Hand-over note after the visit to the regional waterways authority

They keep embankments and dam faces clear of scrub and saplings. Men with brush saws do it now, and two were hurt last year. They want a remote-controlled tracked slope mower with a forestry mulching head, so that nobody stands on the slope. Other authorities will join the tender; we plan on 150 machines a year.

What they need:
- Work up, down and across slopes of 50 degrees, in wet grass, dust and flying chips.
- Clear a swath of at least 1.0 m. Saplings must be pushed over away from the machine.
- Work close to posts: the head must move at least 150 mm to each side, and lift at least 300 mm clear of the ground.
- The tool mount must lift 544 kg at its face on top of the mulching head, for ballast and attachments.
- Drive at 6 km/h between sites, and work three hours on one filling.
- Travel on their trailers with the head on: at most 3.5 m long, 1.7 m wide, 1.3 m high and 2,300 kg.
- Power their hand tools and small attachments through three pairs of 3/8 inch hydraulic screw couplings. Electrics are 12 V, as in their other plant.
- Stop everything, and stay put on the slope, if the radio link fails. Somebody beside the machine must be able to stop it too.
- Engine to EU Stage V; CE marking.

Their own workshop does the repairs, so bearings, belts and hose fittings must be trade sizes.

The tender is decided on price once the requirements are met. We should offer carrier and head together for no more than EUR 95,000, which leaves about EUR 62,000 for making it. Processes and suppliers are open.

## Design

**What a 50 degree bank asks**

I budget 1,400 kg for the carrier and 410 kg for the mulcher, 1,810 kg together. Straight up the bank, gravity pulls with 1,810 × 9.81 × sin 50° = 13.6 kN. Across it, the machine tips when its mass centre passes over the lower track's edge. The trailer allows only 1.7 m of width.

**Staying upright and still fitting the trailer**

1. *Tracks that slide in and out by 200 mm a side.* Fixed tracks 1,360 wide fit the trailer. With the head shifted 200 mm downhill, though, they would tip at 50 degrees with the mass centre at (680 − 45)/tan 50° = 533 mm, hardly above the crankshaft at 490. Fixed tracks 1,760 wide miss the trailer. Sliding out to 1,760 raises that limit to about 700 mm.

2. *Two 80 × 8 tubes per track, in bronze bushes.* With the head raised, nearly all the weight on a track hangs on its front tube. If the track then stands on its outer edge, that is up to 8.9 kN at 469 mm from the bush's bearing edge: 4.2 kNm over 28.9 cm³, or 144 MPa in S355. The 544 kg at the mount make it 11.5 kN and 187 MPa. A 32 mm cylinder lies inside each tube, out of the brush.

3. *Engine, pumps and oil tank in one line.* The 3.5 m bed allows it, and it keeps the tub 508 mm wide. The radiator stands behind the engine, not on top, because of the height limit.

**Driving the tracks**

4. *Raised sprocket.* A motor at the low rear wheel would be the usual place, but its 148 mm body would run into the rear slide tube, only 64 mm away between centres. The sprocket therefore sits at the top of a triangle, at 415 mm.

5. *Bought two-speed motors with reducer and spring brake.* Twelve teeth at 72 mm pitch give a 137.5 mm radius. The slope needs 13.6/2 × 0.1375 = 0.94 kNm a side; the drive gives 1.5 rated and 1.9 peak. At 133 rpm the belt runs at 6.9 km/h.

6. *Hydraulic tensioner with a recoil spring.* In reverse both strands pull the front idler, the upper one at a slant of 12 degrees: 1.5/0.1375 × (1 + cos 12°) = 21.6 kN. The spring, fitted 53 mm short at 436 N/mm, holds 23.1 kN. At the drive's peak the pull is 27.3 kN, and the spring gives by 10 mm of the 15 it has before its stop.

**Moving and driving the head**

7. *Hydraulic rotor drive.* A shaft from the engine would have to follow 45 degrees of lift and 400 mm of side shift. Hoses do that with a loop of slack. The motor drives the rotor through a three-rib belt with a bearing support of its own, so the motor's bearings don't carry the belt.

8. *27 fixed teeth on three helices.* At 44 mm steps they cut 26 × 44 + 42 = 1,186 mm. The tips run at 55 m/s (205 mm radius, 2,550 rpm). I size the rotor's ends for a 20 kN blow on a tooth.

9. *Push bar ahead of the teeth.* It leans a sapling forward before the rotor meets it. A rear flap stops chips that fly back. The rubber curtain in front ends 325 mm above the ground, so that it can't swing into the teeth; chips can still fly out under it, and people must keep clear ahead. A chain curtain down to the ground must catch them, hung too far ahead to reach the teeth; that costs some length. What carries it, how a stem gets under its bar, and what closes the gap between that bar and the shell have to be worked out.

| Axis | Needs | Has |
|---|---|---|
| Widening, per track | 8.9 kN, half the weight at ground friction 1, plus bush friction | 17 kN |
| Lift | about 6.8 kNm (estimate), without the chain curtain | 8.2 kNm |
| Side shift at 50°, with 544 kg | about 7.7 kN, plus bush friction | 13 kN |
| Rotor | 120 Nm at 2,550 rpm, 32 kW | motor 145 Nm at peak, engine 42 kW |

The lift cylinders pull on levers of 156 to 184 mm: 2 × 29.5 kN × 0.156 = 9.2 kNm at the worst end, less friction. The widening's bush friction is not in its 8.9 kN: a track that is out levers on bushes only 160 mm long over all, which can take much of what is in hand. I still have to work that out before release.

**Oil and fuel on a slope**

10. The fuel tank lies flat in the belly with a self-closing pick-up in each corner, so one stays under fuel on any slope until the tank is nearly empty. The oil tank's suction pipes end over the middle of its floor. The engine sits on captive rubber mounts that stop it after 3 mm.

**Stopping**

11. Two relays in series feed the engine's run input, the pump coils and the valve coils. A lost signal or a stop button drops them: the engine stops, the pumps centre, the spring brakes close, and check valves hold the cylinders.

**Making it at 150 a year**

The price decides here. Cast frames and injection-moulded covers would need tooling that 150 machines can't repay.

- Chassis, track frames, lift and mulcher: mostly S355 and S235 plate, laser-cut, folded and welded. The slides' bores and faces and the rotor's seats are cut after welding.
- Cage and hoop: bent tube, with notched ends on the cage's tubes.
- Hood and shroud: ASA and ABS sheet, formed over a tool and routed.
- Rollers, roller axles, rotor stubs: turned from C45 and 42CrMo4.
- Idler discs: sand-cast steel, because their dished section would waste bar.
- Control box and air elbow: sintered PA12, without tooling.
- Bought: engine, pumps, drives, cylinders, valves, rubber tracks, radio, battery, bearings, teeth.

**Hoses and cables**

The track and tool loops are 3/4 inch hose, 28 mm outside, bent to 120 mm; 83 l/min runs in them at 4.9 m/s. The head's three lines part at one multi-coupling at the right. The six service couplings stand under a shield at the left. Cables run to the bridge over the pumps, which carries valves, receiver and fuses. The starter's cable leaves the battery ahead of the fuse.

**Assembly**

1. Weld the chassis, bore its sleeves, press in bushes and wipers.
2. Build each track unit, slide it in, then pin its cylinders and tighten the tube flanges, which float until then.
3. Fit fuel tank, hoop and radiator; lower in the engine with its pumps.
4. Fit oil tank, battery and the bridge with its valves and electrics.
5. Pin on lift frame and cylinders; add shroud, guards, hood and cage.
6. Fit guide tubes, carriage and shift cylinder; hang the mulcher and bolt it.

For service, a hand latch frees the cage, then the hood lifts. A hatch lies under the sump plug. The fan belt is changed with the radiator in place. The front idlers draw in 60 mm to change a track.

**Check against the brief**

- 50 degree slope: torque met; grip missed; tipping and the engine's lubrication at that tilt to be tested. Grip falls short: it takes tan 50° = 1.19, more than even the table's 1, so a braked winch must hold the machine from the top of the bank; its pull and place have to be worked out. Heading straight down, the head must ride on its skids; raised, it would tip the machine forward. With a tilt sensor on its board, the controller refuses to raise the head or draw in the tracks beyond angles still to be worked out. It can't tell whether the head is up or a track is in already; switches on the lift and on both tracks must, and their places have to be worked out too. The model below still lacks the winch, these switches and the chain curtain, and all of them must be in it before release.
- Wet grass, dust and chips: sealed bearings, a cyclone pre-cleaner and a reversing fan are there; whether the radiator stays clear enough to cool is to be tested.
- Swath 1.0 m: met, 1,186 mm.
- Saplings pushed away: to be tested with the chain curtain on, because its bar meets a stem before the push bar does, and lower down.
- Side movement 150 mm: met, 200 mm. With the tracks out, the teeth still end 87 mm inside the track's edge, so close work is done with the track on that side drawn in. Across the steepest banks the lower track must stay out, which rules out posts on the downhill side. Whether the authority has posts there is to be asked.
- Lift 300 mm: met, about 395 mm.
- 544 kg at the mount: to be tested; the estimate leaves 1.4 kNm in hand, or 21%. With 30 mm rods it would be 0.2 kNm, which 14 kg of chain curtain 1.5 m ahead of the pivot uses up, so the lift cylinders have 25 mm rods, which leave the oil more area to pull on.
- 6 km/h: met by calculation, 6.9. With the rotor at full load little power is left, and the machine creeps.
- Three hours: 34 litres at an estimated 9.4 l/h give 3.6 hours; to be tested.
- Trailer size: met, 3,096 × 1,495 × 1,173 mm with the tracks in. The chain curtain adds about 250 mm, since chains hung 445 mm high must start 205 + 445 = 650 mm from the rotor's axis; that still fits.
- 2,300 kg: met at the 1,810 kg budget. My estimate piece by piece comes nearer 2,000 kg, which still passes; weigh the first machine. The chains, and the winch if it rides along, must fit in the 300 kg left.
- Couplings and 12 V: both are there. All three pairs share one valve section and about 15 l/min (6 cc × 2,600 rpm); whether that drives the authority's hand tools is to be tested. So that they can be worked separately, each pair has a ball valve, turned by hand.
- Stops: lost-signal stop and the rotor's run-down to be tested. Staying put at 50 degrees takes 1.03 kNm a side at 2,000 kg; the spring brakes' holding torque isn't shown, and the drive's maker must state it. As grip falls short, the winch's brake must close with them. The two buttons stand free on the hoop's cheeks; beside the display, the left one would sit behind a flap that has to be lifted first.
- Trade sizes: met for bearings, belts and hose fittings. The slides run in catalogue bushes, 80 × 85 × 60, and their tubes are ground to 79.65 mm for play; bushes with the wiper's seat in them would be our own part, so the sleeves have that seat. The alternator's pulley has 80 mm, which makes the fan belt 900 mm long; with 70 mm it would be 888, between two catalogue lengths.
- Stage V: met by the engine bought. CE marking: to be assessed.
- Price: not costed; whether it can be made for EUR 62,000 must be known before we bid. Plate weldments, formed covers, pieces shared between left and right, and bought drives serve it.

design.py (build123d, millimetres) builds the pieces and their assembly, and ends with product, the parts list, where each made piece names the folder of its shop programs. Its other words: bodies: what moves as one, the first standing still; joins: how the copies of a body hold; joints: a tree, each at 0 in the pose drawn; stops: copies that meet at the end of a range; loops: pins that close a linkage; couples: gears, screws, belts and cables; cables: drawn only; order: each copy with the way it comes from, and how far; show: about six seconds of the product at work; yearly: how many are made in a year; spec: the ratings, loads, sizes and flows of such a product; drives: what moves each axis; tools: tool points with their payload. Part 1 of 8:

FILE: design.py
"""Radio-controlled tracked slope carrier with a forestry mulcher. x is to its right, y forward, z up."""
import math
from functools import cache

from build123d import *


# An outline is a list of corners (u, v) or (u, v, radius): (y, z) from the side, (x, z) from behind, (x, y) from above.
SIDES = (-1, 1)  # left, right
X, Y, Z = Vector(1, 0, 0), Vector(0, 1, 0), Vector(0, 0, 1)

# ---------------------------------------------------------------- shop standards
BEND_RADIUS = {2: 2, 3: 3, 4: 4, 6: 8, 8: 10}  # inside, by thickness
PITCH = {3: 0.5, 4: 0.7, 5: 0.8, 6: 1, 8: 1.25, 10: 1.5, 12: 1.75, 14: 2, 16: 2, 20: 2.5}
CLEAR = {3: 3.4, 4: 4.5, 5: 5.5, 6: 6.6, 8: 9, 10: 11, 12: 13.5, 14: 15.5, 16: 17.5, 20: 22}
HEX = {5: (8, 3.5), 6: (10, 4), 8: (13, 5.3), 10: (16, 6.4), 12: (18, 7.5), 14: (21, 8.8), 16: (24, 10), 20: (30, 12.5)}  # across flats, head height
NUT = {5: (4.7, 6.2), 6: (5.2, 7), 8: (6.8, 9.2), 10: (8.4, 11.4), 12: (10.8, 14.4), 16: (14.8, 19.6), 20: (18, 24)}  # height of the hexagon, and with the nylon ring
WELD_NUT, BONDED_SEAL = {8: (14, 6.5), 12: (19, 10), 16: (24, 13)}, {6: (11, 1), 12: (18, 1.5)}  # across flats or outside, height
BUTTON = {3: (5.7, 1.65, 2), 4: (7.6, 2.2, 2.5), 5: (9.5, 2.75, 3), 6: (10.5, 3.3, 4), 8: (14, 4.4, 5)}  # head, height, key
WASHERS, WEDGE_WASHER = {8: (16, 8.4, 1.6), 16: (30, 17, 3)}, (30.7, 17, 3.4)  # outside, bore, thickness
WASHER_T, CLINCH_M6 = WASHERS[8][2], (8.7, 11, 4)  # clinch nut: shank, body, height
BEARINGS = {6204: (20, 28.6, 47, 14), 6306: (30, 44.6, 72, 19), 6210: (50, 62.5, 90, 20)}  # bore, inner ring, outside, width
SEAL_W, SEAL_SUNK, SEAL_GRIP = 10, 2, 0.2  # cassette seals of rollers and idlers
WELD_GAP = 0.4  # on the diameter of a hole or notch that a tube is welded in
PRESS, BEARING_PRESS, JOURNAL_PRESS = 0.08, 0.016, 0.012  # on the diameter: a pressed bush or hub, a bearing's M7 seat, its k6 journal
LEAD, PLAY, SKIM = 1, 0.5, 1  # lead-in chamfer; side play of a pivot; what is cut from a seat after welding

# ---------------------------------------------------------------- chassis
PLATE = 6
RAIL_X, DECK_Z = 380, 285  # outer face and top of the side rails
TUB_X, TUB_Z, TUB_Y, TUB_TOP = 254, 140, (-45, 1434), 320
FLOOR_Z = TUB_Z + PLATE
SLIDES = [(40, 235), (1080, 235)]
LIFT_PIVOT, LIFT_PIN = (1320, 330), 30
# Each pivot stands in a box between tub and rail: two cheeks, a web behind them and a sole that runs on to the tub's front
PIVOT_SOLE_Z, PIVOT_WEB_Y, PIVOT_BOX_TOP, PIVOT_BOX_T, PIVOT_CHEEK_T = 222, 1262, 376, 10, 15
PIVOT_CHEEK = [(PIVOT_WEB_Y, PIVOT_SOLE_Z), (PIVOT_WEB_Y, PIVOT_BOX_TOP), (1366, PIVOT_BOX_TOP, 42), (1366, PIVOT_SOLE_Z)]
PIVOT_SOLE, PIVOT_DRAIN = [(TUB_X, 1140), (RAIL_X - PLATE, 1140), (RAIL_X - PLATE, 1368), (TUB_X + 25, TUB_Y[1], 10), (TUB_X, TUB_Y[1])], (314, 1195, 50)
BUMPER, BUMPER_D, BUMPER_WALL, BUMPER_X, BUMPER_CAP = (-361, 247), 70, 4, 429, 12
DECKS = [(-333, -30), (110, 325), (405, 995)]  # lengths of the rail's top flange, between its upstands
RAIL_TOP_W, RAIL_PAD = 50, (-110, 268)  # the rear flange, and where it widens under the hoop's foot
RAIL_BEND_Z = DECK_Z - PLATE - BEND_RADIUS[PLATE]
RELIEF_Z = RAIL_BEND_Z - PLATE
POST_Y, POST_TOP = (1110, 1215), 615
RAIL = [(-345, 206), (-345, RAIL_BEND_Z), (-30, RAIL_BEND_Z), (-30, RELIEF_Z, 3), (-24, RELIEF_Z, 3), (-24, 305, 15), (104, 305, 15), (104, RELIEF_Z, 3),
        (110, RELIEF_Z, 3), (110, RAIL_BEND_Z), (325, RAIL_BEND_Z), (325, RELIEF_Z, 3), (331, RELIEF_Z, 3), (331, 445, 12), (399, 445, 12), (399, RELIEF_Z, 3),
        (405, RELIEF_Z, 3), (405, RAIL_BEND_Z), (995, RAIL_BEND_Z), (995, RELIEF_Z, 3), (1001, RELIEF_Z, 3), (1001, 305, 15), (POST_Y[0], 305, 15),
        (POST_Y[0], POST_TOP, 15), (POST_Y[1], POST_TOP, 5), (POST_Y[1], 380, 20), (1370, 380, 45), (1370, 160, 45), (-130, 160, 100)]
TUB_WALL = [(TUB_Y[0], TUB_Z), (TUB_Y[0], TUB_TOP, 10), (1240, TUB_TOP, 20), (1280, 380, 30), (1360, 380, 30), (1400, TUB_TOP, 20), (TUB_Y[1], TUB_TOP), (TUB_Y[1], TUB_Z)]
REAR_BEAM_Y, REAR_BEAM_Z, REAR_BEAM_T = (-290, TUB_Y[0]), (208, 268), 4
HITCH, HITCH_Z = [(165, -399), (105, -440)], (190, 256)  # half of its apron, from above
HITCH_HOLES = [(s * 60, -418, 22) for s in SIDES]
WIDTH_PIN_X, WIDTH_LUG_T = 21, 8
WIDTH_LUG = [(TUB_X - PLATE, FLOOR_Z, BEND_RADIUS[PLATE]), (TUB_X - PLATE, 182), (39, 182, 10), (39, 254, 12)]  # half of it: a rib from wall to wall
DECK_WEBS, DECK_WEB_T, DECK_WEB_Z = (815, 965), 10, 170  # carry the lift cylinders' lugs into tub and rail
HATCH, HATCH_LAP, HATCH_T = (-110, 110, 120, 280), 28, 4  # under the sump's plug
HATCH_SCREWS = [(x, y) for x in (-124, 0, 124) for y in (106, 294)]
TUB_DRAINS = [*[(s * 195, y, 25) for s in SIDES for y in (-15, 90, 1040)], (0, 1140, 25), *[(0, y, 16) for y, _ in SLIDES]]  # in each bay of the floor
TUB_SLOTS, TUB_SLOT_Z, TUB_SLOT_W = [(340, 440), (500, 600), (660, 760)], 205, 40  # to wash out beside the fuel tank
SLEEVE_D, SLEEVE_BORE, SLEEVE_L, SLEEVE_X, NIPPLE_AT = 100, 85, 174, 244, 80
BUSH_BORE, BUSH_L, WIPER, WIPER_GRIP = 80, 60, (90, 7), 0.3
SLIDE_D, SLIDE_WALL, SLIDE_L = 79.65, 7.825, 400  # an 80 x 8 tube, ground for its play in the bushes
FLANGE_T, FLANGE_CIRCLE, FLANGE_HOLE, FLANGE_R = 14, 140, 20, 20  # a slide tube's flange floats 2 each way on its three bolts until they are tightened
WIDTH_CYLINDER = dict(bore=32, rod=20, closed=420, stroke=200, barrel=340, pin=16, width=20, slot=0, neck=20)  # inside each slide tube
WIDTH_PORTS = dict(half=22, low=21, top=31, apart=24, pipe=8)  # their block, above the pin
COUPLER_Y, COUPLER_T = POST_Y[1] - 8, 8
COUPLER_X, COUPLER_TOP, COUPLER_R = 525, 715, 25
COUPLER_PLATE = [(RAIL_X, 470), (RAIL_X, 560), (398, 580, 10), (398, COUPLER_TOP, 5), (COUPLER_X, COUPLER_TOP, COUPLER_R), (COUPLER_X, 550, 15), (420, 470, 15)]
COUPLERS = [(x, z) for x in (448, 496) for z in (590, 634, 678)]
BALL_VALVE = (32, 60, 36)  # width, length, and length of its handle: each pair's outer coupler stands on one
MULTI_X, MULTI_LINES, MULTI_Y = 470, [(594, 36), (640, 36), (680, 24)], (1176, 1250, 1295, 1345)  # the tool's multi-coupling: height and hexagon of each line; rear tails, parting, front, tails
MULTI_WINDOW, MULTI_BOLTS = (MULTI_X - 23, MULTI_X + 23, 570, 698), [(MULTI_X + s * 38, 635) for s in SIDES]
SHIELD_Y, SHIELD_T, SHIELD_FOOT, SHIELD_SCREWS = 1122, 2, 548, (420, 472)
SHIELD_TAPS = [((x, 0, COUPLER_TOP), -Z, 5, 10) for x in SHIELD_SCREWS]

# ---------------------------------------------------------------- track units; u runs outward from the belt's middle
TRACK_X, WIDEN = 755, 200
TRACK_W, TRACK_LINKS, CARCASS, TREAD = 250, 50, 23, 23
WHEEL_R = 126  # idlers and sprocket root, on the belt's inner face
AXLE_Z = WHEEL_R + CARCASS + TREAD
REAR_IDLER, SPROCKET, FRONT_IDLER = (50, AXLE_Z), (200, 415), (1337, AXLE_Z)
TREAD_LUG = [(22, -17), (50, -17), (55, -4), (98, -4), (103, -12), (123, -12), (123, 9), (98, 13), (22, 13)]  # its top: across, along
TREAD_FLANK = 6
GUIDE_LUG, TRACK_WINDOW = (17, 35, 20, 18, 8), (26, 42)  # from u, to u, height, half foot, half tip; across, along
TEETH, TOOTH_R, TOOTH_FOOT, TOOTH_TIP, SPROCKET_T = 12, 146, 14, 7, 20
DRIVE_PILOT, DRIVE_CIRCLE, HUB_PILOT, HUB_CIRCLE, DRIVE_BOLTS = 155, 175, 160, 180, 8  # the drive's standard faces
DRIVE_U, DRIVE_FLANGE, HUB_U, SPROCKET_BORE = -150, 198, (-72, 62), HUB_PILOT + 0.3
BEAM_U, BEAM_Z, BEAM_CHAMFER, BEAM_Y = 95, (78, 222), 32, (185, 1125)
BEAM_SIDE = [(138, BEAM_Z[0], 4), (BEAM_Y[0], 140, 40), (BEAM_Y[0], 230), (BEAM_Y[1], 230), (BEAM_Y[1], 178), (1232, 178, 10), (1244, 138, 10), (1305, 132, 10), (1305, BEAM_Z[0], 10)]
ROLLER_R, ROLLER_W, ROLLER_WAIST, ROLLER_BORE = 66, 150, (80, 76), 54  # waist: diameter, width
ROLLERS = [(265 + 162 * k, CARCASS + TREAD + ROLLER_R) for k in range(6)]
RING_SPACERS, RING_SPACER_PLAY = {6306: (40, 29.98), 6204: (27, 21)}, 0.3  # by bearing: outside, bore
BEARING_SUNK = {6306: SEAL_SUNK + SEAL_W + 1, 6204: 2}  # below the roller's face
TIE_BARS, TIE_D = [(175, 96), (670, 96), (994, 96)], 20
EYE_BOLTS, EYE_THREAD, LASHING_EYE = (215, 1095), 16, dict(shank=24, base=34, high=10, eye=35, wire=13)
FRAME_T = 20 - SKIM
FRAME_U = -BEAM_U - FRAME_T  # inboard face of the drive plate and the slide plate
DRIVE_PLATE = [(-12, 112, 45), (-62, 210, 45), (138, 545, 112), (552, 448, 15), (545, 405, 15), (400, 330, 80), (385, 135, 15), (110, 135, 30)]
SLIDE_PLATE = [(70, 82, 10), (92, 135, 20), (92, 230, 30), (60, 300, 20), (22, 330, 24)]  # half of it, from its tube's axis
ROLLER_SOCKET = 44  # its notch round the front roller's bolt
ROLLER_BOLT = dict(d=16, length=30, flats=21, head=14.4, flange=35, edge=2.4)  # DIN 6921
# Bulkheads between the rollers keep the beam's section square, and two gussets tie the slide plate to its top and to the housing
BULKHEADS, BULKHEAD_Z, BULKHEAD_T = [(ROLLERS[k][0] + ROLLERS[k + 1][0]) / 2 for k in (0, 2, 4)], 112, 8
SLIDE_GUSSETS, GUSSET_TOP = (1040, 1120), 290
JIG_HOLES = [(SLIDES[1][0] + s * off, z) for s in SIDES for off, z in ((45, 160), (62, 255))]  # hold it while it is faced
SPROCKET_GUARD = [(547, 458, 15), (542, 408, 20), (455, 365, 120), (400, 270, 200), (360, 224, 10), (185, 224, 10), (158, 280, 60), (58, 308, 12), (152, 548, 108)]
GUARD_U, GUARD_T, STANDOFFS, STANDOFF_D = 68, 4, [(527, 432), (205, 243), (345, 245)], 22
# An idler's discs are pushed on to its hub and welded all round, at the shoulder and in a groove at the end
IDLER_W, IDLER_RIM, IDLER_HUB, IDLER_SEAT, IDLER_MOUTH, IDLER_BORE, IDLER_SPAN = 156, 40, 120, 110, 95, 82, 32  # span: between its bearings
IDLER_DISC, IDLER_GROOVE = dict(boss=66, rim=112, web=(10, 22), draft=1.5, fillet=5), 4
IDLER_SPACER_D, HUB_CAP = 60, (112, 84, 6)  # cap: outside, recess, height
STUB_ROOT, STUB_FILLET = (80, 9), 6  # the rear idler's axle where it leaves the plate: 24 kN at the drive's peak bend it with 90 MPa at most
TENSION, TAKE_UP, TENSION_HOSE = 60, 30, (480, 420)  # stroke out to a new track, and what is left for a worn one; where its lines pass the drive plate
SLIDER, SLIDER_Y, SLIDER_PLAY = (100, 80, 3), (865, 1195), 0.5  # box tube
HOUSING_T, HOUSING_Y, ANCHOR_T = 4, (577, BEAM_Y[1]), 12
HOUSING_U = SLIDER[0] / 2 + SLIDER_PLAY + HOUSING_T
HOUSING_TOP = BEAM_Z[1] + SLIDER[1] + 2 * SLIDER_PLAY + HOUSING_T
TENSION_Z = BEAM_Z[1] + SLIDER_PLAY + SLIDER[1] / 2
YOKE_U, YOKE_T, YOKE_HEAD_T, YOKE_Z = 80, 8, 12, (198, 303)
YOKE_ARM = [(1207, YOKE_Z[0]), (1207, 280), (1240, 280, 30), (1375, 195, 34), (1365, 135, 34), (1260, 145, 40)]
TENSION_CYLINDER = dict(bore=50, rod=30, closed=216, stroke=TENSION + TAKE_UP, barrel=190, pin=0, neck=0)
TENSION_BOLT, TENSION_PORTS, TENSION_PORT = (0, -14), [(s * 15, 13) for s in SIDES], (14, ANCHOR_T + 18)  # in its base; a port's diameter and length
SPRING_SEAT, SPRING_STEM, STEM_THREAD, RECOIL, RECOIL_STOP_D = (70, 10), (20, 405), 80, 15, 32  # the nut takes its whole thread before it meets the free spring
# In reverse both strands pull on the front idler: 21.6 kN at the drive's rating, 27.3 kN at its peak.
# The spring holds 23.1 kN as fitted (545 MPa) and 29.6 kN where the yoke meets its stop (700 MPa); solid, it would stand at 780 MPa.
SPRING = dict(outer=72, wire=18, coils=16.5, free=373, fitted=320)  # 436 N/mm
TOP_ROLLER_Y, TOP_ROLLER_R, TOP_ROLLER_RIM, TOP_ROLLER_D, TOP_ROLLER_W = 815, 50, 32, 58, 94
TOP_SLOPE = math.atan2(SPROCKET[1] - AXLE_Z, FRONT_IDLER[0] - SPROCKET[0])
TOP_ROLLER = (TOP_ROLLER_Y, SPROCKET[1] - (TOP_ROLLER_Y - SPROCKET[0]) * math.tan(TOP_SLOPE) + (WHEEL_R - TOP_ROLLER_R) / math.cos(TOP_SLOPE))
TOP_BRACKET, TOP_BRACKET_T = [(TOP_ROLLER_Y + y, z, r) for y, z, r in ((-65, 240, 8), (-25, 388, 24), (25, 388, 24), (65, 240, 8))], 8

# ---------------------------------------------------------------- hoop
HOOP_D, HOOP_WALL, HOOP_R = 60, 4, 90
BAND_T, BAND_R = 3, 80
BAND_KNEE, BAND_CROWN = (RAIL_X, 946), (280, 1113)  # inside corners, from behind
BAND_SLANT = math.atan2(BAND_CROWN[1] - BAND_KNEE[1], BAND_KNEE[0] - BAND_CROWN[0])
HOOP_X = RAIL_X - HOOP_D / 2
FOOT_T, FOOT_BOLT = 10, (292, -70)
HOOP_FOOT = [(270, -105, 8), (378, -105, 8), (378, -35, 8), (270, -35, 8)]
HOOP_SIDE = [(HOOP_X, -70, DECK_Z + FOOT_T), (HOOP_X, -70, 470), (HOOP_X, -8, 665), (HOOP_X, -102, BAND_KNEE[1] - HOOP_D / 2 * math.tan(math.pi / 4 - BAND_SLANT / 2)),
             (BAND_CROWN[0] - HOOP_D / 2 * math.tan(BAND_SLANT / 2), -122, BAND_CROWN[1] - HOOP_D / 2)]
HOOP = [(-x, y, z) for x, y, z in HOOP_SIDE] + HOOP_SIDE[::-1]
EDGE_D, EDGE_WALL, EDGE_R = 40, 3, 60
EDGE_X = RAIL_X - EDGE_D / 2
EDGE_TUBE = [(0, 422, DECK_Z), (0, 422, 530), (0, 287, 625), (0, 88, 928)]
BAND_EDGES = [(-122, -25), (-118, 15), (-108, 62), (-98, 90)]  # rear and front edge: on top, then at each end of a bend
CHEEK = [(-8, 665, 90), (-70, 470, 90), (-70, 316, 8), (422, 322, 8), (422, 530, 60), (287, 625, 60)]
CHEEK_BOLTS, CHEEK_STRIP = [(372, 425), (372, 385)], [(-95, 316, 4), (425, 322, 4), (425, 346, 4), (-95, 340, 4)]
HOOD_BEAM_Y, HOOD_BEAM_T, HOOD_BEAM_Z = -45, 4, (905, 1020)
HOOD_BEAM_SLOTS, RADIATOR_STAYS = (-190, -152, 20, 58, 96, 134), [(-90, 925), (90, 925)]
GAP_STRIP, GAP_STRIP_T, STRIP_BOLTS = (235, 985, 1045), 3, [(x, 1000) for x in HOOD_BEAM_SLOTS]  # rubber, between the beam and the hood: half length, bottom, top
GUARD_TAB, GUARD_TAB_HOLE = [(390.3, 576.5), (341.3, 611), (369, 636, 12), (400, 622, 12)], (381, 614)
STRUT_TAB = [(106, 937.2), (133.4, 895.4), (146, 950, 14), (120, 972, 14)]

# ---------------------------------------------------------------- cage
TUBE_D, TUBE_WALL, TUBE_R, NOTCH_BACK = 25, 2.5, 50, 3  # a notched tube ends NOTCH_BACK short of its mate's axis
CAGE_X, BELT_Z, NOSE_Y, UPRIGHT_Y, LOW_Z, BULGE_X = 372, 1010, 1415, 585, 785, 478
CAGE_HINGE, CAGE_OPEN = (-66, 1141), 55
KNUCKLE_D, KNUCKLE_BORE, KNUCKLE_X = 22, 14.25, (135, 225)
BOW_TOP = (CAGE_HINGE[0] + (KNUCKLE_D + TUBE_D) / 2 * math.cos(math.radians(55)), CAGE_HINGE[1] + (KNUCKLE_D + TUBE_D) / 2 * math.sin(math.radians(55)))
BOW = [(-CAGE_X, 675, LOW_Z), (-BULGE_X, 560, 775), (-BULGE_X, 205, 778), (-452, 98, 982), (-305, *BOW_TOP), (305, *BOW_TOP),
       (CAGE_X, 195, 975), (CAGE_X, 285, 850), (CAGE_X, UPRIGHT_Y, 850)]  # its right side
SIDE_RAIL = [(0, UPRIGHT_Y, BELT_Z), (0, UPRIGHT_Y, LOW_Z), (0, 975, LOW_Z), (0, 1120, 645)]
TOP_RAIL, TOP_RAILS = [(0, *BOW_TOP), (0, 1070, 1103), (0, NOSE_Y, BELT_Z)], (-240, 0, 240)
BULGE_Z, BULGE_Y, BELT_KINKS = (932, 855), 525, (215, 300)
NOSE_T, NOSE_Z, NOSE_TABS = 3, (690, 982), (640, 980, 1300)
NOSE_SIDE = [(597.5, 812, 30), (965.1, 812), (1140, 643.1), (1140, 570, 8), (1200, 570, 8), (1245, 682, 30), (1300, NOSE_Z[0], 30)]
NOSE_GILLS = [((1272 - 38 * k, 858 + 2 * k), (1268 - 17 * k - 2 * k * k, 842 - 27 * k + k * k)) for k in range(6)]
NOSE_SLOTS = [-270 + 45 * k for k in range(13)]
CAGE_LUG_R, CAGE_LUG_T, LUG_T = (10.4, 18), 6, 8
LATCH, LATCH_TRAVEL, CAGE_REST, CAGE_BUFFER = (1170, 595), 6, (1170, 560), (20, 15, 6, 6)
STUD_D, STUD_SHOULDER, STUD_JOURNAL, STUD_THREAD = 14, 7, (7.9, 10.5), (6, 9)
CAGE_STRUT = dict(fixed=(125, 950), moving=(UPRIGHT_Y, 985), x=CAGE_X - TUBE_D / 2, tube=22, rod=10)

# ---------------------------------------------------------------- hood and shroud
SKIN, DRAFT = 4, 3
HOOD_PLAN, HOOD_FOOT = [(338, -60), (338, 850, 1500), (300, 1400, 90)], 520  # half of it, at that height
HOOD_PEAK, HOOD_ARC, HOOD_CAMBER, HOOD_SHOULDER = (400, 1092), 4550, 1500, 50
HOOD_REAR, HOOD_RIM = 20, 555
HOOD_ARCH = [(HOOD_REAR - 18, 1022), (335, 640, 25), (385, 640, 25), (545, 735, 60), (985, 735, 50), (1168, HOOD_RIM - 20)]
HOOD_WINDOW = [(940, 925, 15), (1250, 878, 25), (1262, 700, 25), (1150, 700, 60), (1010, 810, 60)]
POCKET, POCKET_DEPTH, POCKET_T, POCKET_DRAFT, POCKET_RIM, POCKET_FILLET = [(255, 978, 35), (615, 978, 35), (615, 850, 35), (490, 745, 35), (370, 745, 35), (255, 870, 35)], 44, 3, 8, 15, 10
INTAKE, INTAKE_D, INTAKE_FLANGE, INTAKE_CIRCLE = (395, 805), 48, 36, 70  # flange: half its side
PRECLEANER = dict(out=88, d=170, z=(47, 137))
ELBOW_FLANGE_T, SEAT, SEAT_GAP, INTAKE_SEAL = 5, (-215, 395, 706), 4, (84, 62, 6)  # where the hood's air elbow lands, on a foam ring
PANE_T, PANE_LAP = 3, 14
NOSE_PANEL, LAMPS, LAMP_D = [(185, 640, 25), (185, 895, 25)], [(-125, 820), (125, 820)], 80
HOOD_HINGE, HOOD_OPEN, HOOD_LUG_X = (-5, 1025), 45, 178
HOOD_BOW_T, HOOD_BOW_Z, HOOD_BOW_INSET = 4, 995, SKIN + 0.02
HOOD_BOW_LEG = [(45, 1010), (45, 980), (270, 722, 10), (305, 700, 15), (335, 735, 15), (225, 870, 40), (125, 970, 10), (125, 1010)]
HOOD_SCREWS = [(195, 865), (300, 732)]
CORNER_PLATE, CORNER_PLATE_T, CORNER_SCREWS = [(378, 726, 8), (378, 690, 8), (400, 653, 8), (505, 716, 5), (470, 726, 8)], 1.5, [(400, 674), (394, 712), (462, 708)]
HOOD_LUG = [(55, HOOD_BOW_Z), (115, HOOD_BOW_Z), (90, 1020, 20), (-19, 1044, 13), (-19, 1008, 13), (45, 1008, 8)]
BEAM_LUG = [(-41, 975), (-41, 1020), (-20, 1039, 12), (9, 1039, 13), (9, 1008, 13)]
BEAM_STRUT_LUG = [(-41, 905), (-41, 950), (34, 932, 12), (34, 905, 12)]
HOOD_STRUT = dict(fixed=(20, 918), moving=(262, 785), x=315.7, tube=18, rod=8)
HOOD_RESTS, HOOD_STOP_Y = [(-175, 1396), (175, 1396)], 1260  # the latched cage presses the hood on to its rests through a third stop
SHROUD, SHROUD_Y, SHROUD_EDGE = [(338, 304, 22), (338, 871, 40), (243, 986, 40)], (-286, -118), 14  # inside, at the rear face
SHROUD_OPENING = [(302, 375, 10), (302, 850, 10)]
SHROUD_NOTCH, SHROUD_NOTCH_D, SHROUD_NOTCH_Y = (-323, 949), 125, -228  # over the radiator's cap; square at its rear end
SHROUD_RECESSES = [([(-400, 560), (-324, 578), (-324, 682), (-400, 700)], -165), ([(-85, 1040), (-55, 962), (35, 962), (65, 1040)], -200)]  # outline, front end
SHROUD_HOSES = [(-177, 950), (-115, 950), (-80, 950)]
SHROUD_SCREWS = [(-140, 335), (-140, 580)]
SHROUD_FIELD, SHROUD_FIELD_DEPTH = [(135, 888, 18), (245, 888, 18), (245, 956, 18), (135, 956, 18)], 5
SHROUD_LATCH, TOP_LATCH, LATCH_SCREWS, SHROUD_HINGES = (-215, 630), (-10, -252), (-14, 20), [(-245, 520), (-245, 790)]

# ---------------------------------------------------------------- side guards
SIDE_GUARD_X, SIDE_GUARD_T, SIDE_GUARD_LIP = RAIL_X - PLATE, 3, 28
SIDE_GUARD_Z = (DECK_Z + 6, 722)  # where its flanges begin
SIDE_GUARD = [(450, SIDE_GUARD_Z[0]), (450, 541, 40), (337, 621, 8), (365, 660, 20), (469, SIDE_GUARD_Z[1]), (935, SIDE_GUARD_Z[1]), (1067, 592, 40), (1150, 470, 20), (1150, SIDE_GUARD_Z[0])]
SIDE_GUARD_FLANGES = ((470, 990), (475, 925))
SIDE_GUARD_CUTS = [[(650, 690, 12), (870, 690, 12), (855, 585, 12), (625, 585, 12)], [(895, 598, 20), (945, 598, 20), (975, 500, 20), (895, 500, 20)],
                   [(562, 492, 12), (632, 492, 12), (632, 400, 12), (562, 400, 12)]]  # display, coupler hoses, track hoses
TOOL_HOSE_CUT = [(895, 500, 20), (982, 500, 20), (986, 645, 20), (895, 645, 20)]  # the right guard's, for the tool's three lines
MESH_D, MESH_PITCH = 8, 13
MESHES = [[(585, 703), (478, 703), (412, 655), (425, 592), (565, 592)], [(570, 560), (468, 560), (468, 325), (545, 325), (545, 510)], [(1095, 520), (995, 560), (990, 330), (1095, 330)]]
POST_SCREWS, DECK_SCREWS = [(1130, 445), (1130, 345)], [(354, 600), (354, 790)]
FLAP, FLAP_T, FLAP_GAP, FLAP_MAGNET, FLAP_OPEN = [(903, 718, 6), (632, 718, 6), (595, 566, 10), (876, 558, 10)], 3, 10, (758, 573), 134
FLAP_HINGES, LEAF_T, LEAF_W, LEAF_EYE, LEAF_REACH, WING_REACH, LEAF_HOLES = (675, 865), 1.5, 40, 3, 33, 26, (-11, 11)  # reach: from the pin to the screws
FLAP_X = SIDE_GUARD_X + FLAP_GAP
FLAP_PIN = (-FLAP_X - FLAP_T - LEAF_EYE, SIDE_GUARD_Z[1] + BEND_RADIUS[SIDE_GUARD_T] + SIDE_GUARD_T + LEAF_EYE)
LEAF_SCREWS = [(FLAP_PIN[0] + LEAF_REACH, y + off) for y in FLAP_HINGES for off in LEAF_HOLES]
WING_SCREWS = [(y + off, FLAP_PIN[1] - WING_REACH) for y in FLAP_HINGES for off in LEAF_HOLES]
BUMP, BUMP_Y, BUMP_SCREWS = [(1.5, 500), (1.5, 466), (40, 436), (40, 392)], (645, 885), [(675, 486), (855, 486)]

# ---------------------------------------------------------------- power pack
CRANK_Z, FAN_Z = 490, 620
MOUNTS, ENGINE_MOUNT = [(s * 300, y) for s in SIDES for y in (170, 520)], (75, 50, 12, 25)  # diameter, height, thread, stud
SNUBBER, SUMP_PLUG = (3, 3), (0, 200)  # a mount's travel in its steel cup, and the cup's wall
ENGINE_BLOCKS = dict(sump=(-140, 140, 90, 460, 295, 410, 20), block=(-125, 125, -20, 480, 400, 705, 12), head=(-115, 115, 10, 455, 700, 805, 10),
                     rocker_cover=(-95, 95, 25, 445, 800, 868, 22), manifold=(-162, -105, 50, 420, 730, 792, 18), fuel_pump=(-205, -120, 60, 200, 560, 670, 14),
                     control_unit=(-150, -120, 230, 440, 450, 610, 6), exhaust_manifold=(105, 170, 60, 420, 715, 770, 16))
ENGINE_ROUNDS = dict(catalyst=((192, 70, 835), (192, 400, 835), 165), turbo=((180, 250, 680), (180, 420, 680), 110), starter=((165, 290, 500), (165, 480, 500), 90),
                     oil_filter=((-120, 130, 470), (-235, 130, 470), 85), rail=((-125, 70, 815), (-125, 400, 815), 26),
                     oil_cap=((0, 110, 860), (0, 110, 890), 50), water_outlet=((60, 70, 880), (60, 20, 885), 38))
TURBO = ENGINE_ROUNDS["turbo"][1]
INJECTORS, TAILPIPE = (130, 235, 340), [(192, 275, 835), (268, 275, 740), (268, 275, 605), (292, 652, 605), (344, 652, 605)]
ARRESTER, EXHAUST_HOLE = (150, 300, 80), 80  # the spark arrester along the tailpipe's level run: from, to, diameter
ALTERNATOR, ALTERNATOR_D, ALTERNATOR_Y, ALTERNATOR_PULLEY = (205, 590), 125, (-14, 130), 80  # this pulley makes the fan belt 900 long outside, a catalogue length
ALTERNATOR_PIVOT, ALTERNATOR_FOOT_Y, ALTERNATOR_EAR, ALTERNATOR_SWING = (175, 510), 30, (232, 664), 16  # it swings out along a slotted strap to tighten the belt
BELL_Y, BELL_D, SAE4_PILOT, SAE4_CIRCLE, BELL_BOLTS, ADAPTER_T, ADAPTER_SPIGOT = (470, 600), 404, 361.95, 381, 12, 12, 8
FLYWHEEL_D, FLYWHEEL_Y, COUPLING_D, COUPLING_CIRCLE, SHAFT_SQUARE = 310, (535, 570), 241.3, 222.25, 16  # SAE 7.5
SAE_B, SAE_A, PUMP_L, PUMPS, GEAR_PUMP_L = (101.6, 146), (82.55, 106.4), 150, 3, 85  # pilot, bolts apart
SPIGOT_D, PUMP_PILOT_BORE = 361.9, 101.64  # the adapter's fits in the SAE 4 register and on the SAE B pilot
PUMP_Y = BELL_Y[1] + ADAPTER_T
PUMP_FLANGE = 15
# A pump's ports: to the right of its axis, above it, and ahead of its flange
LOOP_PORTS, INLET_PORT, CASE_PORT, CHARGE_PORT, FILTER_PORT = [(74, -34, 55), (74, -34, 100)], (40, -82, 75), (62, 38, 43), (64, 15, 118), (-42, -76, 95)
G34, G34_PITCH, G34_DEPTH = 26.44, 1.814, 14  # ISO 228 G 3/4
TEE_LEG, TEE_D, CHARGE_FILTER = 36, 34, (68, 85)  # the fitting on its case drain; its filter's can
OIL_SENSOR_L, SENSOR_THREAD = 40, (14, 12)
LOOP_HOSE, LOOP_BEND = 28, 120  # ISO 18752 compact spiral hose, 3/4 inch, 350 bar: the pumps' 83 l/min run at 4.9 m/s
TAIL_Y, STAY_T, STAY_FORK_T = PUMP_Y + PUMPS * PUMP_L + PUMP_FLANGE, 10, 6  # a stay from the adapter carries the last pump
STAY_FOOT, STAY_BOLTS = (-38, 38, 322, 412), [(s * 24, z) for s in SIDES for z in (340, 394)]
STAY_KEEL = [(PUMP_Y + STAY_T, 325), (PUMP_Y + STAY_T, 410), (TAIL_Y, 410), (TAIL_Y, 374)]
STAY_FORK = [(60, 370, 20), (92, 420, 20), (92, 508, 14), (56, 508, 10), (56, 412, 12)]  # half of it
FAN_BELT_Y, FAN_PULLEYS, FAN_Y, FAN_D, FAN_HUB, FAN_BLADES = -38, (126, 106), (-140, -80), 430, 170, 8
COWL_HOLE = 468  # the fan moves 6 at most with the engine on its mounts
CORE_X, CORE_Y, CORE_Z, CORE_FIN = 310, (-265, -175), (365, 855), 14
RADIATOR_TANKS, COWL_X, COWL_Y = [(-310, 310, 312, 365), (-282, 282, 855, 915)], 318, -20
RADIATOR_PORTS = [(255, 385, 32), (-265, 400, 26)]  # coolant out and oil in, through the cowl
FAN_LEAD = (-120, -158)  # where the reversing hub's lead passes the cowl
# To change the belt, the fan is unbolted from the engine's side and pushed back in its cowl; the guard hangs on the cowl, and no part of it stands in the belt's loop
FAN_FLANGE, FAN_FLANGE_Y, FAN_CIRCLE, FAN_PILOT = 148, (-62, -54), 128, (40, 4)
COWL_FACE, FAN_GUARD_Y, FAN_GUARD_TAB, FAN_GUARD_FEET = -121, -62, 3, [(s * 210, FAN_Z + up * 150) for s in SIDES for up in SIDES]
RADIATOR_FEET, FOOT_BUFFER = [(-200, -85), (200, -85)], (40, 30, 8, 15)
COOLER, COOLER_BOLTS, COOLER_HANGERS = (-235, 10, -345, -302, 680, 768), [(x, 783) for x in (-160, -115, -70)], [(-190, 885), (-60, 885)]
COOLER_BRACKET = [(-202, 900, 5), (-178, 900, 5), (-178, 797, 5), (-72, 797, 5), (-72, 900, 5), (-48, 900, 5), (-48, 770, 5), (-202, 770, 5)]
HEADER, HEADER_CAP = (-297, -205, -222, -152, RADIATOR_TANKS[1][3], 945), (-250, -187)
AIR_SENSOR, SENSOR_BOLT, SENSOR_W = (-267, -298, 790), (-267, 885), 28
CLEANER, CLEANER_D, CLEANER_X, CLEANER_PAD = (548, 850), 180, (-160, 150), 700
CLEANER_BOLTS = [(-60, 535), (60, 535)]
FUEL_TANK, FUEL_T, FUEL_LIP = (225, 330, 1000, 265), 2, 28  # half width, rear, front, top
FUEL_BOLTS, FILLER, FILLER_D, FILLER_TOP, SENDER = [(s * 150, y) for s in SIDES for y in (314, 1016)], (185, 920), 50, 640, (-185, 770)
NECK_EAR_R, NECK_GRIP, NECK_BUSH = 42, 1.5, (58, 66, 14, 3)  # an ear of the bridge holds the neck's top in a rubber bush: body, flange, length, flange's height
PICK_UPS, BUNG_D = [(195, 360), (195, 972), (-195, 972), (-195, 360)], 30  # on any slope one of the four corners lies under fuel
OIL_X, OIL_Y, OIL_T, OIL_R, OIL_TOP, LEDGE_T = 240, (1200, 1416), 3, 30, 520, 5
TANK_BAR, TANK_BAR_BOLTS = (238, 288, TUB_TOP), [(s * 224, 304) for s in SIDES]  # holds the tank to the tub's front, above its floor: half length, bottom, top
LEDGE = [(OIL_X + OIL_T, OIL_Y[0] + OIL_T), (OIL_X + OIL_T, 1328, 4), (266, 1328, 8), (266, 1430, 55)]
OIL_BOLTS, OIL_EAR = [(s * 200, y) for s in SIDES for y in (1135, 1180)], (70, 1120)
SUCTION_PORTS, SUCTION_PORT, DRAIN = [(45 + 50 * k, 305) for k in range(4)], (35, G34, 16), (0, 1380)  # for the tool pump, the right track pump, the gear pump and the left track pump
SUCTION_PIPE, SUCTION_D, SUCTION_WALL, SUCTION_R = [(0, 0, 0), (0, 105, 0), (-110, 125, -120)], 28, 2, 56  # on to the middle of the floor, which stays under oil at 60 degrees either way
SUCTION_SCREEN, SUCTION_HEX = (20, 72), 10  # each port's strainer reaches into its pipe, and unscrews from outside
BAFFLE_Z, BAFFLE_WINDOW, BAFFLE_VENT = 345, (160, 222, 1228, 1388), 14  # a shelf across the tank
DROP_PIPE, RETURN_THREAD = (35, 2, 380), (27, 10)  # takes the cooler's oil in 195 under the level: diameter, wall, lower end
SIGHT_GLASS = (-100, 575)  # in the turret's front, at the cold level
TURRET_X, TURRET_Y, TURRET_TOP, TURRET_LID_T = (-OIL_X, 35), 1378, 632, 8
OIL_FILTER, BREATHER, RETURN_PORT = (-55, 1295), (-165, 1342), (-195, 1275)
RETURN_HOSE = [(-195, 1275, 672), (-195, 1275, 830), (-128, 1165, 950), (-128, 690, 968), (-128, 470, 985), (-185, 190, 925), (-200, 0, 880), (-200, -150, 880)]
HOSE_D, WRAP_PITCH, HOSE_BEND, HOSE_CLIP = 42, 30, 130, (780, 917)

# ---------------------------------------------------------------- electrics and valves
BRIDGE_Z, BRIDGE_T, BRIDGE_FOOT = 604, 4, 292
BRIDGE_Y = (620, 860, 1012, 1112)  # rear, end of the legs, front bar, front
BRIDGE_WAIST, BRIDGE_BAR = 150, 240
BRIDGE_BOLTS, BRIDGE_WINDOW = [(690, 305), (790, 305)], (-50, 110, 700, 1000)
PORTAL_Y, PORTAL_LEG_X, PORTAL_BOLT, RIB_X, RIB_Y, RIB_Z = 1024, 205, (995, 305), 120, (820, 1108), 566  # a second pair of legs under the bridge's front, and two ribs that cross them
PANEL_T, PANEL_FOOT = 3, 36
RECEIVER_PLATE_X, RECEIVER_PLATE = -112, [(870, 610), (870, 905, 8), (1085, 912, 20), (1135, 865, 20), (1135, 640, 10), (1060, 610)]
RECEIVER_FEET, RECEIVER_MOUNTS, SMALL_BUFFER = (895, 1035), [(y, z) for y in (905, 1085) for z in (675, 852)], (20, 20, 6, 12)
RECEIVER = (-200, -135, 885, 1112, 692, 835)
MODULE_PLATE_X, MODULE_PLATE, MODULE_FEET = -160, [(645, 610), (645, 935, 8), (850, 925), (850, 610)], (670, 790)
MODULE_WEB_Z, MODULE_SPARES, RECEIVER_SPARES = 730, [(668, 912), (655, 825), (655, 800), (838, 855)], [(1060, 893), (935, 890), (1122, 805), (1122, 855), (885, 868)]
MODULE, MODULE_SCREWS, MODULE_PLUG = (-198, -163, 690, 835, 842, 902), [(y, z) for y in (728, 772) for z in (854, 890)], (-192, -168, 757, 815, 792, 846)
GLOW_PLATE_Y, GLOW_PLATE, GLOW_FEET = 645, [(-45, 610), (-45, 935, 10), (60, 935, 10), (60, 610)], (-25, 40)
GLOW_RELAY, GLOW_SCREWS = (-35, 50, 648, 728, 880, 965), [(-15, 915), (30, 915)]
STRAINER_PLATE_X, STRAINER_PLATE, STRAINER_FEET = 195, [(770, 610), (770, 868, 10), (850, 868, 10), (850, 610)], (785, 835)
STRAINER, STRAINER_D, STRAINER_L = (166, 795, 850), 44, 70
FUSE_PLATE_Y, FUSE_PLATE, FUSE_FEET = 1109, [(-70, 610), (-70, 790, 10), (20, 825, 10), (262, 825, 10), (262, 735, 10), (140, 610)], (-40, 110)
FUSE_BOX, FUSE_SCREWS = (35, 272, 1112, 1205, 742, 832), [(70, 785), (235, 785)]
RELAY_BOX, RELAY_SCREWS = (-68, 18, 1112, 1228, 690, 775), [(-48, 730), (-2, 730)]
BATTERY = (45, 252, 1195, 1370, OIL_TOP + LEDGE_T + 3, OIL_TOP + LEDGE_T + 193)  # DIN L1
STRAP_X, TRAY_H, TRAY_Y = (58, 88), 45, (BATTERY[2] - 7, BATTERY[3] + 7)
BATTERY_FUSES, BATTERY_POSTS = (105, 225, 1295, 1352, 30), [(224, 1240), (232, 1325)]  # the holder on its lid, which is bolted to the plus post; minus and plus
BOX, BOX_WALL, BOX_LID, BOX_BOLTS = (-285, -172, 555, 795, BRIDGE_Z, 704), 3, 14, [(-225, 650), (-225, 760)]
GASKET_T, GASKET_GAP, LID_COLLAR = 3, 2, 7.5  # collars round the lid's screws limit the foam's squeeze
BOARD, BOARD_HOLES, BOARD_STAND = (200, 84, 1.6), [(u, v) for u in (-95, 0, 95) for v in (-37, 37)], 8
BOARD_PEG = (-83, -20, 2.4)  # locates the main fuse's holder
STOP_HOLE, STOP_BUTTON = 22.3, (30, 800)  # one stands free on each cheek, above the track and within reach from behind
BOX_POSTS, GLANDS, DISPLAY = [(y, z) for y in (564, 786) for z in (613, 695)], [(-205, 668), (-243, 668), (-224, 636)], (610, 740, 622, 686)
ENGINE_GLAND = (-240, 635)  # in the box's rear wall, for the engine's run lead
VALVES, VALVE_BOLTS, VALVE_SECTIONS = (-235, -110, 1030, 1180, 470, 600), [(-215, 1075), (-165, 1075)], 5
BRAKE_VALVE, BRAKE_VALVE_BOLTS = (100, 200, 640, 780, 545, 600), [(150, 660), (150, 760)]
PRESSURE_PORT = (162, BRAKE_VALVE[3], 560)  # in the brake valve's charge gallery
ACCUMULATOR, FUEL_FILTER, FILTER_BOLTS = (195, 1075), (-205, 945), [(-135, 925), (-135, 965)]
ISOLATOR, ISOLATOR_SCREWS = (-165, 275), [(-197, 275), (-133, 275)]

# ---------------------------------------------------------------- lift and side shift
LIFT_RANGE, SHIFT = (0, 35), 200  # on level ground; where it falls away, the cylinders let the head down by 10 degrees more
ARM_X, ARM_T, BOSS_D, PIVOT_BUSH = 315, 20, 60, (34, 30)
BOSS_X = TUB_X + PIVOT_CHEEK_T + 2 * PLAY
BOSS_L = RAIL_X - PLATE - PIVOT_CHEEK_T - 2 * PLAY - BOSS_X
LEVER, ANCHOR, CLEVIS_PIN, CLEVIS_WASHER_T = (1390, 500), (890, 490), 25, 4
LIFT_CYLINDER = dict(bore=50, rod=25, closed=385, stroke=150, barrel=325, pin=CLEVIS_PIN, width=50, slot=ARM_T + 1, neck=44)
CYLINDER_WALL, CYLINDER_BASE, PISTON = 5, 30, 30
GUIDES, GUIDE_SLEEVE_X, CROSS_TUBE, CROSS_TUBE_D, CROSS_TUBE_WALL = [(1650, 345), (1650, 195)], 165, (1540, 280), 70, 5
LIFT_ARM = [(1272, 282, 45), (1272, 372, 45), (1361, 420, 30), (1365, 526, 24), (1416, 526, 24), (1440, 400, 70), (1570, 365, 60), (1612, 409, 30), (1714, 409, 64), (1714, 131, 64), (1590, 131, 64), (1480, 240, 150)]
ANCHOR_LUG = [(815, DECK_Z), (864, 517, 25), (916, 517, 25), (918, 440, 40), (975, DECK_Z)]
KEEPER, KEEPER_T, KEEPER_BOLT = [(1302, 348, 16), (1338, 348, 16), (1338, 268, 16), (1302, 268, 16)], 6, (1320, 285)
SHIFT_Z, SHIFT_PINS, SHIFT_LUG_Y = 425, (275, -490), (1575, 1600)
SHIFT_CYLINDER = dict(bore=40, rod=25, closed=565, stroke=2 * SHIFT, barrel=525, pin=20, width=25, slot=0, neck=28)
CARRIAGE_X, CARRIAGE_T, MOUNT_Y, MOUNT_T, MOUNT_Z = 540, 15, 1720, 15, (140, 440)
CARRIAGE_END = [(SHIFT_LUG_Y[0], 452, 8), (MOUNT_Y, 440), (MOUNT_Y, MOUNT_Z[0]), (1595, MOUNT_Z[0], 40), (SHIFT_LUG_Y[0], 380, 40)]
MOUNT_WINDOWS = [(x - 100, x + 100, 215, 365) for x in (-130, 130)]
HOOK_X, HOOK_T, HOOK_PLAY, LOCK, LOCK_T = 290, 15, 4, (330, 205), 15  # the tool hangs on the mount's top edge, and two bolts through slots draw it home
LOCK_LUG = [(HOOK_X + HOOK_T / 2, 155), (HOOK_X + HOOK_T / 2, 255), (LOCK[0] + 28, 230, 15), (LOCK[0] + 28, 180, 15)]
HORN, HORN_T, HORN_H = [(0, 0), (0, 55), (-28, 104)], 8, 80  # from above: its nose leads a hook plate in from 30 aside

# ---------------------------------------------------------------- mulcher
MULCHER_X, MULCHER_T = 625, 15
ROTOR, MOTOR = (2260, 235), (1924, 365)
MOTOR_SLIDE, MOTOR_PLATE, MOTOR_PLATE_T = (-28, 25), (78, 106, 90, 45), 20  # back to take up the belt by 26 between centres, forward to change it; the plate to its rear, front and top, and its corner
JACK_OUT, JACK_Y, JACK_T = 13, 2060, 12  # the screw that pushes the motor back
SKID, SKID_T, SKID_X, SKID_W = [(1830, 60), (1920, 4), (2500, 4), (2610, 70)], 8, 622, 70
MULCHER_SIDE = [(1930, 8), (1850, 70, 30), (1785, 290, 100), (1785, 470, 90), (1920, 520, 100), (2060, 556, 60), (2330, 552, 60), (2500, 470, 60), (2630, 335, 100), (2610, 90, 30), (2490, 8)]
SHELL, SHELL_T = [(2025, 70), (2025, 330), (2130, 465), (2465, 465)], 6
# The shell ends on a beam high over the teeth's front: a stem that the push bar leans over meets the teeth, and clears the beam by 20
LIP_BEAM = (2425, 2495, 392, 462)
TOP_BEAM, LOW_BEAM = (2210, 2310, 468, 548), (1902, 2022, 140, 260)
BOX_TUBE_WALL = 5
HOOK_PLATE = [(1735, 150), (1902, 150), (1902, 260), (2022, 260), (2022, 331.1), (2120, 457.2), (1900, 470), (1790, 480, 30), (MOUNT_Y - 34, 480, 20), (MOUNT_Y - 34, 412, 5), (MOUNT_Y - 16, 412, 3),
              (MOUNT_Y - 2, MOUNT_Z[1] - 6), (MOUNT_Y - 2, MOUNT_Z[1]), (1735, MOUNT_Z[1])]
DECK_COVER, DECK_COVER_T = [(1800, 290), (1800, 400), (1900, 458), (2105, 448)], 4
KNIFE = (2028, 2043, 200, 250)
# Curtain and rear flap each hang free for less than the way from the edge that it bends round to the teeth, so neither can swing into them
CURTAIN, REAR_FLAP, CURTAIN_T, CURTAIN_BAR = (620, 325, 445), (620, 8, 118), 8, (30, 4)  # half width, bottom, top
CURTAIN_SCREWS, REAR_FLAP_SCREWS = ([(-560 + 224 * k, top - 18) for k in range(6)] for _, _, top in (CURTAIN, REAR_FLAP))
DRUM_D, DRUM_WALL, DRUM_X, DRUM_END_T, DRUM_PILOT = 273, 14, 612, 20, 50
BALANCE, BALANCE_ARC, BALANCE_T = (80, 118), 50, 6  # a weight's radii, and its degrees
ROTOR_TEETH, TOOTH_STEP, HOLDER_T, CUTTER_W = 27, 44, 25, 42
TOOTH_STARTS = 3  # three helices of one whole turn each: neither a force nor a couple is left over
HOLDER_BACK, CUTTER_BOLT = 32, 166  # the bolt's head lies behind the holder, out of the cut
HOLDER = [(-5, 120), (-5, 152), (0, 152), (0, 190, 3), (-HOLDER_BACK, 186, 6), (-HOLDER_BACK, 150, 4), (-70, 128, 10), (-75, 100)]  # along the rim, outward from the axis
CUTTER = [(-4.7, 142), (-4.7, 151.7), (0, 151.7), (0, 194), (26, 205), (28, 198), (24, 180), (24, 142)]
CUTTER_TAP = [((0, 0, CUTTER_BOLT), Y, 12, 20)]

STUB_D, STUB_FLANGE, STUB_CIRCLE, STUB_ENDS, PULLEY_SEAT = 50, (100, 15), 76, (756, 700), 40
DRUM_PILOT_BORE, DRUM_SEAT_D = DRUM_PILOT + 0.02, STUB_FLANGE[0] + 4
UCF = dict(side=143, bolts=111, flange=18, hub=112, height=40, ring=62.5, ring_z=(3, 54.6))  # UCF210
BEARING_GUARD, GUARD_LID_T, GUARD_DRAIN = (220, 10, 66), 4, 10  # a tube round the right bearing, which takes side blows into the wall: diameter, wall, length
PULLEY_X, PULLEY_W, PULLEY_D, MOTOR_SHAFT = MULCHER_X + MULCHER_T + UCF["ring_z"][1] + 2, 60, (200, 200), 30
SUPPORT_L, SUPPORT_NOSE = 50, (88, 66)  # the belt pulls on a bearing support of its own, between wall and motor: its length, and its nose through the wall
MOTOR_BODY, MOTOR_FLANGE, MOTOR_PORTS = (124, 195), 15, [(-28, 150), (28, 150)]
GROOVES, GROOVE_PITCH, GROOVE, FAN_GROOVE = 3, 15, (12.9, 38, 14), (12.7, 34, 14)  # ISO 4183 SPA, for large and for small pulleys: top, degrees, depth
BELT_DEPTH, BELT_BACK = 9, 2
KEYS = {40: (12, 8, 5), 30: (8, 7, 4)}  # width, height, depth in the shaft
COVER_X, COVER_T, COVER_R, COVER_REAR = 772, 3, (118, 118), (MOTOR[0] - 18, MOTOR[1])  # its rear end leaves room for the take-up
COVER_STUDS = [(2075, 310), (2145, 281)]
PUSH_TOP, PUSH_ANGLE, PUSH_L, PUSH_T = (2595, 832), 33, 560, 10
PUSH_ARM, PUSH_SOCKET, PUSH_BAR, SOCKET_X, PUSH_BAR_X, SET_SCREW_X = (50, 4), (60, 5), (50, 4), 260, 610, 590
PUSH_PLATE = [(2125, 490, 12), (2105, 530, 12), (2585, 868, 15), (2640, 835, 15), (2640, 745, 8), (2590, 755, 30), (2335, 490, 12)]
PUSH_BOLTS = [(2185, 512), (2305, 512)]
PUSH_GUSSET = [(640, -240), (640, -335), (520, -110, 200), (350, -52, 10), (350, -30), (525, -30)]
PUSH_CLAW, PUSH_CLAW_X = [(-28, -30), (28, -30), (24, -98, 20), (-24, -98, 20)], 365


# ---------------------------------------------------------------- features that many pieces share
def outline(points, holes=(), cutouts=()):
    """A sketch: corners (u, v) or (u, v, radius), less round holes (u, v, d) and further outlines."""
    with BuildSketch() as sketch:
        add(rounded(points))
        if holes or cutouts:
            add([Face(Wire.make_circle(d / 2, Plane((u, v, 0)))) for u, v, d in holes] + [rounded(c) for c in cutouts], mode=Mode.SUBTRACT)
    return sketch.sketch


def turns(points, closed):
    """Each corner of a line of (place, radius) as the start, middle and end of its arc."""
    arcs = []
    for k, (p, r) in enumerate(points):
        if not r or not closed and k in (0, len(points) - 1):
            arcs.append((p, None, p))
            continue
        a, b = (points[k - 1][0] - p).normalized(), (points[(k + 1) % len(points)][0] - p).normalized()
        half = math.radians(a.get_angle(b)) / 2
        arcs.append((p + a * (r / math.tan(half)), p + (a + b).normalized() * (r / math.sin(half) - r), p + b * (r / math.tan(half))))
    return arcs


def line_of(points, closed):
    arcs, edges = turns(points, closed), []
    for k, (start, middle, end) in enumerate(arcs):
        if middle is not None:
            edges.append(Edge.make_three_point_arc(start, middle, end))
        if (closed or k < len(arcs) - 1) and (arcs[(k + 1) % len(arcs)][0] - end).length > 1e-4:
            edges.append(Edge.make_line(end, arcs[(k + 1) % len(arcs)][0]))
    return Wire(edges)


def rounded(points):
    if sum(a[0] * b[1] - a[1] * b[0] for a, b in zip(points, [*points[1:], points[0]])) < 0:
        points = points[::-1]
    return Face(line_of([(Vector(p[0], p[1]), p[2] if len(p) > 2 else 0) for p in points], True))


def rect(u0, u1, v0, v1, r=0):
    return [(u0, v0, r), (u1, v0, r), (u1, v1, r), (u0, v1, r)]


def slot(a, b, w):
    """A slot with round ends, between the centres a and b."""
    along = (Vector(*b) - Vector(*a)).normalized() * (w / 2)
    across = Vector(-along.Y, along.X)
    return [(p.X, p.Y, w / 2) for p in (Vector(*a) - along - across, Vector(*b) + along - across, Vector(*b) + along + across, Vector(*a) - along + across)]


def both(half):
    """An outline from its half on one side of u = 0."""
    return [*half, *[(-p[0], *p[1:]) for p in half[::-1] if p[0]]]


def ring(centre, circle, count, start=0):
    return [(centre[0] + circle / 2 * math.cos(a), centre[1] + circle / 2 * math.sin(a)) for a in (math.radians(start + 360 * k / count) for k in range(count))]


def sized(places, d):
    return [(*p, d) for p in places]


def plate(points, t, holes=(), cutouts=(), on=Plane.XY, mode=Mode.ADD):
    extrude(on * outline(points, holes, cutouts), amount=t, dir=on.z_dir, mode=mode)


def flange(on, a, b, angle, t, leaf, r=None, drift=(0, 0)):
    """Bends a leaf, to the left of a-b, on to that edge of the sheet on the plane `on`; a positive angle folds it up.
    leaf: its further corners from b round to a, or a function that gives them for its plane.
    drift: how far the two ends wander along the bend. Gives the leaf's plane."""
    r = r or BEND_RADIUS[t]
    start, end = on.from_local_coords(a), on.from_local_coords(b)
    edge, width = Plane(start, x_dir=end - start, z_dir=on.z_dir), (end - start).length
    pivot = r + t if angle > 0 else -r

    def turned(by):
        return Plane(edge.location * Pos(0, 0, pivot) * Rot(by, 0, 0) * Pos(0, 0, -pivot))

    def section(by, u0, u1, over=0):
        return Wire.make_polygon([turned(by).from_local_coords(p) for p in ((u0, 0, -over), (u1, 0, -over), (u1, 0, t + over), (u0, 0, t + over))])

    more = max(map(abs, drift)) * 1.1
    bend = Solid.revolve(Face(section(0, -more, width + more)), abs(angle), Axis(edge.from_local_coords((0, 0, pivot)), edge.x_dir * math.copysign(1, angle)))
    if more:
        bend = (bend & Solid.make_loft([section(angle * f, drift[0] * f, width + drift[1] * f, 1) for f in (k / 8 for k in range(-1, 10))])).solid()
    flat = rounded([(drift[0], 0), (width + drift[1], 0), *(leaf(turned(angle)) if callable(leaf) else leaf)])
    add([bend, Solid.extrude(turned(angle) * flat, turned(angle).z_dir * t)])
    return turned(angle)


def prism(axis, points, a, b, holes=(), cutouts=(), mode=Mode.ADD):
    """An outline, seen along the axis "x", "y" or "z", extruded from a to b on it."""
    on = {"x": Plane.YZ.offset(min(a, b)), "y": Plane.XZ.offset(-max(a, b)), "z": Plane.XY.offset(min(a, b))}[axis]
    plate(points, abs(b - a), holes, cutouts, on, mode)
